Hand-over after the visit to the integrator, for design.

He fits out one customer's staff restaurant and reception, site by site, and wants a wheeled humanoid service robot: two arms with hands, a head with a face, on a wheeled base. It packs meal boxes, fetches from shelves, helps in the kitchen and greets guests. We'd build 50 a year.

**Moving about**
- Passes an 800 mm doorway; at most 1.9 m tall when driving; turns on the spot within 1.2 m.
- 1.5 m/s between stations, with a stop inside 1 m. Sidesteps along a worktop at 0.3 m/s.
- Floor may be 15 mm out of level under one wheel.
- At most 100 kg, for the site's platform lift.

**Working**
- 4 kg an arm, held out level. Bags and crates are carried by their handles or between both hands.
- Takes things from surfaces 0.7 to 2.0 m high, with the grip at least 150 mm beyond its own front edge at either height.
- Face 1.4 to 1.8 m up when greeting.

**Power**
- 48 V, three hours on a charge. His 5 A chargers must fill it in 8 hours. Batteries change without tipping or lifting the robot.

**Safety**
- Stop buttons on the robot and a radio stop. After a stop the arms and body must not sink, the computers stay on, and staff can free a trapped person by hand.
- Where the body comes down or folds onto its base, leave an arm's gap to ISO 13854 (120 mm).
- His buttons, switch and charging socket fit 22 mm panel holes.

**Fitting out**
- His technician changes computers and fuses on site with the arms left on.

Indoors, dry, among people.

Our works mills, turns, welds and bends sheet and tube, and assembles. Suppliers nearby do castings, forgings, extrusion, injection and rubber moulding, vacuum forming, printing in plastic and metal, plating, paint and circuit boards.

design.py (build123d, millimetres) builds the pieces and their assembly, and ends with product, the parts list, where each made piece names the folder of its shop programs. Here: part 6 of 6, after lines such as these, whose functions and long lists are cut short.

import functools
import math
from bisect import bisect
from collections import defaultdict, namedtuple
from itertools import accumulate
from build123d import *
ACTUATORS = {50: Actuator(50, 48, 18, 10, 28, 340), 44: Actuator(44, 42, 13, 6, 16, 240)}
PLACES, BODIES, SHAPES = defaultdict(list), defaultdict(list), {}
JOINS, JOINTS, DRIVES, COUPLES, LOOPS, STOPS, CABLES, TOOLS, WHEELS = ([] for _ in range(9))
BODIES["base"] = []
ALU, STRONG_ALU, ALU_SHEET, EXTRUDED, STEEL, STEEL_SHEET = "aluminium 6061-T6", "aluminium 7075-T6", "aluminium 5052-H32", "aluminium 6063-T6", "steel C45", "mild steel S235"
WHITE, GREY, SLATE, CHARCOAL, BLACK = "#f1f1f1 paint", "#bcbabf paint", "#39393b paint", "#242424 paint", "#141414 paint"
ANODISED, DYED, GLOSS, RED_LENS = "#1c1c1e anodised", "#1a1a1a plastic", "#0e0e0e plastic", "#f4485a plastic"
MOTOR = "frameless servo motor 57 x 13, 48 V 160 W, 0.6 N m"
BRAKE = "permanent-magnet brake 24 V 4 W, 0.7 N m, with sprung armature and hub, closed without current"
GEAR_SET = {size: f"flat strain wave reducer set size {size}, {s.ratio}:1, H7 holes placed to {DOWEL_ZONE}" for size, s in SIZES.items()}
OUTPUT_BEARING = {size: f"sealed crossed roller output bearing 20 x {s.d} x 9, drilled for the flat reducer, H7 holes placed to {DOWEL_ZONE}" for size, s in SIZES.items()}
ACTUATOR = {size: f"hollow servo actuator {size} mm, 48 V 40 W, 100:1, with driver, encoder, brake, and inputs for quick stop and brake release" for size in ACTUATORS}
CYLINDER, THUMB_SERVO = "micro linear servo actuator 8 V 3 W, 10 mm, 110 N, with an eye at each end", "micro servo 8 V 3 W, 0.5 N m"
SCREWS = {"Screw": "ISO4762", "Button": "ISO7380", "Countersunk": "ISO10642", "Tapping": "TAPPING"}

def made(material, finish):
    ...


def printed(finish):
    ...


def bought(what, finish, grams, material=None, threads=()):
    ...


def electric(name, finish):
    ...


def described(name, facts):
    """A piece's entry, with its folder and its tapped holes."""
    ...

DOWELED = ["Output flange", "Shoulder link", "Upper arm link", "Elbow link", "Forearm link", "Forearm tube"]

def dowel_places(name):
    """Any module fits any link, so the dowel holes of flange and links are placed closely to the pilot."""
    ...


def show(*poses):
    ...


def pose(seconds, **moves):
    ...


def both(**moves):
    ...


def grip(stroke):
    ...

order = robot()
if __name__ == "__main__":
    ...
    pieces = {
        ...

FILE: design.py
        "Lidar": electric("Lidar", "black plastic"),
        "Front plinth": printed(SLATE),
        "Rear plinth": printed(SLATE),
        "Bay window": made("acrylic", GLOSS),
        "Lid": printed(WHITE),
        "Fan": bought("fan 60 x 15, 24 V 2 W, 35 m3/h", "black plastic", 40, "PA6"),
        "Lower collar": printed(BLACK),
        "Upper collar": printed(BLACK),
        "Top plate": made(ALU, "aluminium"),
        "Shoulder mount": made(ALU, "aluminium"),
        "Front plate": made(ALU_SHEET, "aluminium"),
        "Back plate": made(ALU_SHEET, "aluminium"),
        "Chest board": made("FR4", "green plastic"),
        "Gateway": bought("Ethernet gateway 48 V 10 W: four CAN ports, USB, a single-pair Ethernet port and two powered coax camera inputs", BLACK, 160),
        "Depth camera": bought("colour and depth camera 5 V 3 W", "dark grey paint", 75),
        "Hip": printed(CHARCOAL),
        "Belly": printed(CHARCOAL),
        "Slot light": bought("LED light bar 5 V 0.5 W", "white plastic", 8, "PC"),
        "Chest": printed(GREY),
        "Chest window": made("resin", "#050505 plastic"),
        "Lumbar": printed(CHARCOAL),
        "Back": printed(GREY),
        "Yoke": printed("#2b2b2d paint"),
        "Neck spacer": bought("spacer 3.2 x 6 x 35", "aluminium", 2),
        "Neck bracket": made(ALU, "aluminium"),
        "Neck sleeve": printed(WHITE),
        "Head post": made(ALU, "aluminium"),
        "Head frame": made(ALU_SHEET, "aluminium"),
        "Frame bush": bought("rubber grommet sleeve 4 x 6.3", "black rubber", 0.1, "rubber NBR"),
        "Head computer": bought("display and audio computer 5 V 6 W, with radio and single-pair gigabit Ethernet", BLACK, 110),
        "Microphone": bought("microphone array 5 V 0.2 W", "green plastic", 4, "FR4"),
        "Display": bought("8 inch display 5 V 4 W", "black plastic", 290, "PC"),
        "Bezel": printed(WHITE),
        "Face window": made("acrylic", "#1d1d1d plastic"),
        "Indicator": bought("green indicator LED 14 mm 5 V 20 mA", "#2fd05a plastic", 1.5, "PC"),
        "Skull": printed(WHITE),
        "Speaker": bought("speaker 44 mm 4 ohm 3 W", "black plastic", 28, "ABS"),
        "Left ear pod": printed(BLACK),
        "Right ear pod": printed(BLACK),
        "Antenna": bought("stub antenna 2.4 GHz", "#c3d037 plastic", 6, "TPU"),
        "Housing 25": made(ALU, ANODISED),
        "Housing 20": made(ALU, ANODISED),
        "Lip seal": bought("shaft seal 17 x 23 x 3", "black rubber", 1, "rubber NBR"),
        "Rotor bearing outer ring": {"bought": "BEARING 6803"},
        "Rotor bearing inner ring": {"bought": "BEARING 6803"},
        "Rear bearing outer ring": bought("sealed ball bearing 6704-2RS, 20 x 27 x 4", "steel", 4),
        "Rear bearing inner ring": bought("sealed ball bearing 6704-2RS, 20 x 27 x 4", "steel", 2),
        "Tube bearing outer ring": bought("sealed ball bearing 6700-2RS, 10 x 15 x 4", "steel", 1.3),
        "Tube bearing inner ring": bought("sealed ball bearing 6700-2RS, 10 x 15 x 4", "steel", 0.7),
        "Wave washer": bought("wave washer 23 x 26.8, free height 1.2", "steel", 0.3),
        "Hub shim": bought("shim rings 18 x 22, 0.1 to 1 in all, in steps of 0.05", "steel", 0.5),
        "Disc shim": bought("shim rings 10 x 11.5, 0.3 to 1.3 in all, in steps of 0.05", "steel", 0.2),
        "Stator": bought(MOTOR, "copper", 115),
        "Magnet rotor": bought(MOTOR, "steel", 50),
        "Rotor shaft": made(STEEL, "steel"),
        "Brake seat": made(ALU, ANODISED),
        "Brake": bought(BRAKE, "steel", 55),
        "Brake armature": bought(BRAKE, "steel", 12),
        "Brake spring": bought(BRAKE, "blackened steel", 0.7) | {"flexible": True},
        "Brake hub": bought(BRAKE, "aluminium", 5),
        "Motor encoder ring": bought("absolute nonius encoder ring 44 x 30, 32 pole pairs of 2 mm", "black plastic", 5),
        "Output encoder disc": bought("absolute nonius encoder disc 28.5 x 10, 32 pole pairs of 1.28 mm", "black plastic", 3),
        "Wave generator 25": bought(GEAR_SET[25], "steel", 80),
        "Circular spline 25": bought(GEAR_SET[25], "blackened steel", 190),
        "Flexspline 25": bought(GEAR_SET[25], "steel", 45),
        "Wave generator 20": bought(GEAR_SET[20], "steel", 50),
        "Circular spline 20": bought(GEAR_SET[20], "blackened steel", 100),
        "Flexspline 20": bought(GEAR_SET[20], "steel", 30),
        "Output bearing outer ring 25": bought(OUTPUT_BEARING[25], "blackened steel", 230),
        "Output bearing inner ring 25": bought(OUTPUT_BEARING[25], "steel", 100),
        "Output bearing outer ring 20": bought(OUTPUT_BEARING[20], "blackened steel", 115),
        "Output bearing inner ring 20": bought(OUTPUT_BEARING[20], "steel", 100),
        "Output flange": made(STRONG_ALU, "aluminium"),
        "Cable tube 25": made(ALU, "aluminium"),
        "Cable tube 20": made(ALU, "aluminium"),
        "Driver board": made("FR4", "green plastic"),
        "Module cap": made(ALU, ANODISED),
        "Shoulder link": made(STRONG_ALU, ANODISED),
        "Upper arm link": made(STRONG_ALU, ANODISED),
        "Elbow link": made(STRONG_ALU, ANODISED),
        "Forearm link": made(STRONG_ALU, ANODISED),
        "Forearm tube": made(ALU, ANODISED),
        "Wrist fork": made(ALU, ANODISED),
        "Wrist cap": made(ALU, ANODISED),
        "Wrist link": made(ALU, ANODISED),
        "Idler bearing outer ring": {"bought": "BEARING 6805"},
        "Idler bearing inner ring": {"bought": "BEARING 6805"},
        "Actuator 50 case": bought(ACTUATOR[50], BLACK, ACTUATORS[50].grams - 40),
        "Actuator 50 output": bought(ACTUATOR[50], "blackened steel", 40),
        "Actuator 44 case": bought(ACTUATOR[44], BLACK, ACTUATORS[44].grams - 40),
        "Actuator 44 output": bought(ACTUATOR[44], "blackened steel", 40),
        "Hand bracket": made(ALU, ANODISED),
        "Bracket bush": bought("rubber grommet sleeve 8.6 x 10.3", "black rubber", 0.2, "rubber NBR"),
        "Wrist camera": bought("wide-angle camera module 8 V 1 W, power and signal on one coax", "black plastic", 4, "ABS"),
        "Left shoulder hood": printed(GREY),
        "Right shoulder hood": printed(GREY),
        "Left upper arm front": printed(GREY),
        "Right upper arm front": printed(GREY),
        "Left upper arm back": printed(GREY),
        "Right upper arm back": printed(GREY),
        "Cowl front": printed(GREY),
        "Cowl back": printed(GREY),
        "Elbow guard": printed(GREY),
        "Cuff front": printed(GREY),
        "Cuff back": printed(GREY),
        "Forearm cover": printed(GREY),
        "Left palm": printed(DYED),
        "Right palm": printed(DYED),
        "Left hand back": printed(DYED),
        "Right hand back": printed(DYED),
        "Left thumb root": printed(DYED),
        "Right thumb root": printed(DYED),
        "Left thumb tip": printed(DYED),
        "Right thumb tip": printed(DYED),
        "Phalanx": printed(DYED),
        "Fingertip": printed(DYED),
        "Little fingertip": printed(DYED),
        "Finger link": made("stainless steel 304", "steel"),
        "Grip pad": made("rubber EPDM", "#5a5a5c plastic"),
        "Finger cylinder": bought(CYLINDER, "aluminium", 18),
        "Finger rod": bought(CYLINDER, "steel", 3),
        "Thumb servo": bought(THUMB_SERVO, BLACK, 14),
        "Thumb servo shaft": bought(THUMB_SERVO, "steel", 1),
        "Hand board": made("FR4", "green plastic"),
        "Knuckle pin": bought("hardened and ground pin 2 x 78", "steel", 2),
        "Tail pin": bought("hardened and ground pin 3 x 78", "steel", 4.3),
        "Pin 2x8": {"bought": "ISO2338 2x8"},
        "Pin 2x14": {"bought": "ISO2338 2x14"},
        "Pin 3x10": {"bought": "ISO2338 3x10"},
        "Pin 4x12": {"bought": "ISO2338 4x12"},
        "Pin 4x24": {"bought": "ISO2338 4x24"},
        "Roller 3x6": bought("bearing roller 3 x 6", "steel", 0.3),
        "Roller 6x6": bought("bearing roller 6 x 6", "steel", 1.3),
        "Insert M3": {"bought": "INSERT M3x5"},
    } | {name: {"bought": f"{SCREWS[name.split()[0]]} {name.split()[1]}", "finish": "blackened steel"} for name in PLACES if name.split()[0] in SCREWS and "x" in name.split()[1]}
    product = {
        "name": "R-noid wheeled humanoid service robot",
        "yearly": 50,
        "pieces": {name: described(name, facts) for name, facts in pieces.items()},
        "bodies": dict(BODIES),
        # Socket screws in the joints are class 12.9; every machine screw and the lift's lock nut go in with threadlocker, which is no join here
        "joins": JOINS,
        "tolerances": {name: dowel_places(name) for name in DOWELED},
        # The shoulders roll to -10 without their covers; with them the upper arm meets the chest just past hanging straight, and the controller stops there
        "joints": JOINTS,
        "stops": STOPS,
        "loops": LOOPS,
        "couples": COUPLES,
        "drives": DRIVES,
        "tools": TOOLS,
        # The mecanum wheels also move it sideways and turn it on the spot
        "rolls": {"along": [0, -1, 0], "wheels": WHEELS},
        # Rails
        #   48 V battery, 60 A peak: two packs, each from its dock through its 30 A fuse and its own ideal diode on the power board, then the main switch; 4 mm2.
        #   So no current flows from pack to pack, and an empty dock is dead. A 5 A charger feeds each pack through the rear socket, a 10 A fuse and a diode of its own.
        #   48 V drives, 40 A peak: the battery rail through both contactors in series. The first closes with the precharge relay, whose contact and 10 ohm lie in series across the second;
        #   0.5 s later the second closes. A stop opens all three, so one welded contact leaves the rail dead, and their mirror contacts in the feedback loop then bar the reset.
        #   The packs take no braking energy: a chopper on the power board dumps up to 330 W in the resistor from 57.5 V down to 56.3 V; the resistor's thermal switch lies in the stop chain.
        #   24 V, 12 A: the converter, ahead of the contactors, on a 7.5 A fuse. Each way has its own: AI computer 5 A; base computer 3 A; network switch with the lidars 2 A;
        #   safety relay with stop receiver and coils 2 A; ultrasonic sensors and lamps 2 A; brake release 3 A. Each computer runs the fan above it.
        #   5 V, 5 A: made on the chest board from the riser's battery core (3 A fuse), which also feeds the gateway. Slot light, and through the neck
        #   the head computer with display, camera, microphone, speakers and indicator. 8 V, 3 A: made on each hand board behind a 1 A fuse.
        #   Fuses, plugs and cores: wheels 10 A and lift 15 A, XT30 (15 A, 30 A peak), 1.5 mm2; riser 20 A, three 9 A contacts a pole; neck 5 A; resistor 7 A;
        #   each arm 10 A, XT30 at the chest board and two 6 A contacts a pole at each module, 1 mm2. The controller keeps each arm under 330 W. Plugs that fit each other have the same pins.
        # Drives
        #   Wheels (5 A, 15 A peak each) and lift (9 A, 27 A peak): driver, encoder and brake output in each motor; one lead each from the power board, with CAN, RUN and RELEASE.
        #   Their CAN runs from the base computer in and out of each drive, and up the riser to the gateway; it is terminated at these two ends.
        #   The gateway has a bus of its own for each arm and for the neck, terminated on the chest board and at the hand board or the tilt actuator.
        #   Arm modules (3.5 A, 8 A peak each): the driver board under the cap feeds the stator from 88 uF of its own, pulses the brake to 24 V and reads both encoders.
        #   Both are absolute, so it knows the rotor's angle before it opens the brake. Its power and data sockets lie in windows of the cap; the data plug has CAN, RUN and RELEASE.
        #   The lead to the next joint is soldered to the board and leaves through the cable tube.
        #   Wrist and neck actuators (1 A, 3 A peak each): driver, encoder and brake output inside; the lead goes on from each through its bore.
        #   Finger cylinders and thumb servos: the hand board's 8 V and serial bus; the thumb's two servos share a plug.
        # Stop: the buttons on the lid, on the belly and between the shoulder blades and the radio receiver lie in series on both channels of the safety relay.
        #   Its instant contact holds the 24 V line RUN high, which is wired to the quick-stop input of every drive and hand. When it opens, or a core breaks, each drive ramps down by itself
        #   (the base at 1.5 m/s2), whatever the computers send. After 1.5 s the timed contacts drop the contactors, all brakes close, and the computers stay on.
        #   The wheels' brakes alone give 1.9 m/s2 along the robot and 1.0 sideways, where the front pair does the work: sideways it drives at 0.4 m/s at most.
        #   At full height and reach with 8 kg it tips at 2.4 m/s2. Raised or reaching out, it drives at 0.5 m/s at most; with the lift more than 188 above usual it doesn't drive.
        # Release: while the contactors are dropped, a break contact of the safety relay puts 24 V on four buttons. Each opens brakes for as long as it is held, past their drivers:
        #   on the tail the wheels' and the lift's (the torso then sinks slowly on the shorted motor, and can be lifted), on the back the right arm's, and the left arm's with the neck's.
        # Sensors: lidars on the network switch, which powers them; the eight ultrasonic sensors on two RS-485 chains from the power board to the base computer.
        #   The chest camera hangs on the gateway's USB, and each wrist camera on one uncut coax from it, which also powers it. A shielded Ethernet pair runs uncut from the gateway
        #   to the head computer, for its camera, radio, speech and display; the gateway's Ethernet goes through the riser to the switch.
        # Air comes in by the slots of motor hatch and plinth; two fans under the lid's slots blow it out, about 7 l/s, which holds the bay's 94 W at 11 K over the room.
        "cables": CABLES,
        # Each lead is threaded through its bore as loose cores, gets its plugs, and is plugged in once the next joint is on; the leads are no steps here
        "order": order,
        "show": show(
            pose(1.3, roll=400, neck_tilt=20, lift=-170, **both(shoulder_pitch=25, shoulder_roll=10, elbow=50, thumb_swing=60)),
            pose(1, **both(shoulder_pitch=45, shoulder_roll=3, upper_twist=-12, elbow=40, wrist_pitch=10, wrist_yaw=10, thumb_swing=20), **grip(4)),
            pose(1.3, lift=150, neck_tilt=0, neck_pan=-40, **both(shoulder_pitch=20, elbow=95, wrist_pitch=-25, wrist_yaw=0)),
            pose(1.3, neck_pan=30, left_shoulder_pitch=30, left_shoulder_roll=70, left_upper_twist=70, left_forearm_twist=-60, left_wrist_yaw=-25, **grip(0)),
            pose(1.4, roll=0, lift=0, neck_pan=0, **both(shoulder_pitch=0, shoulder_roll=0, upper_twist=0, elbow=0, forearm_twist=0, wrist_pitch=0, wrist_yaw=0, thumb_swing=0)),
        ),
        "spec": {"grams": 90000, "size": [None, None, 1712], "volts": 48, "run_hours": 3},
    }
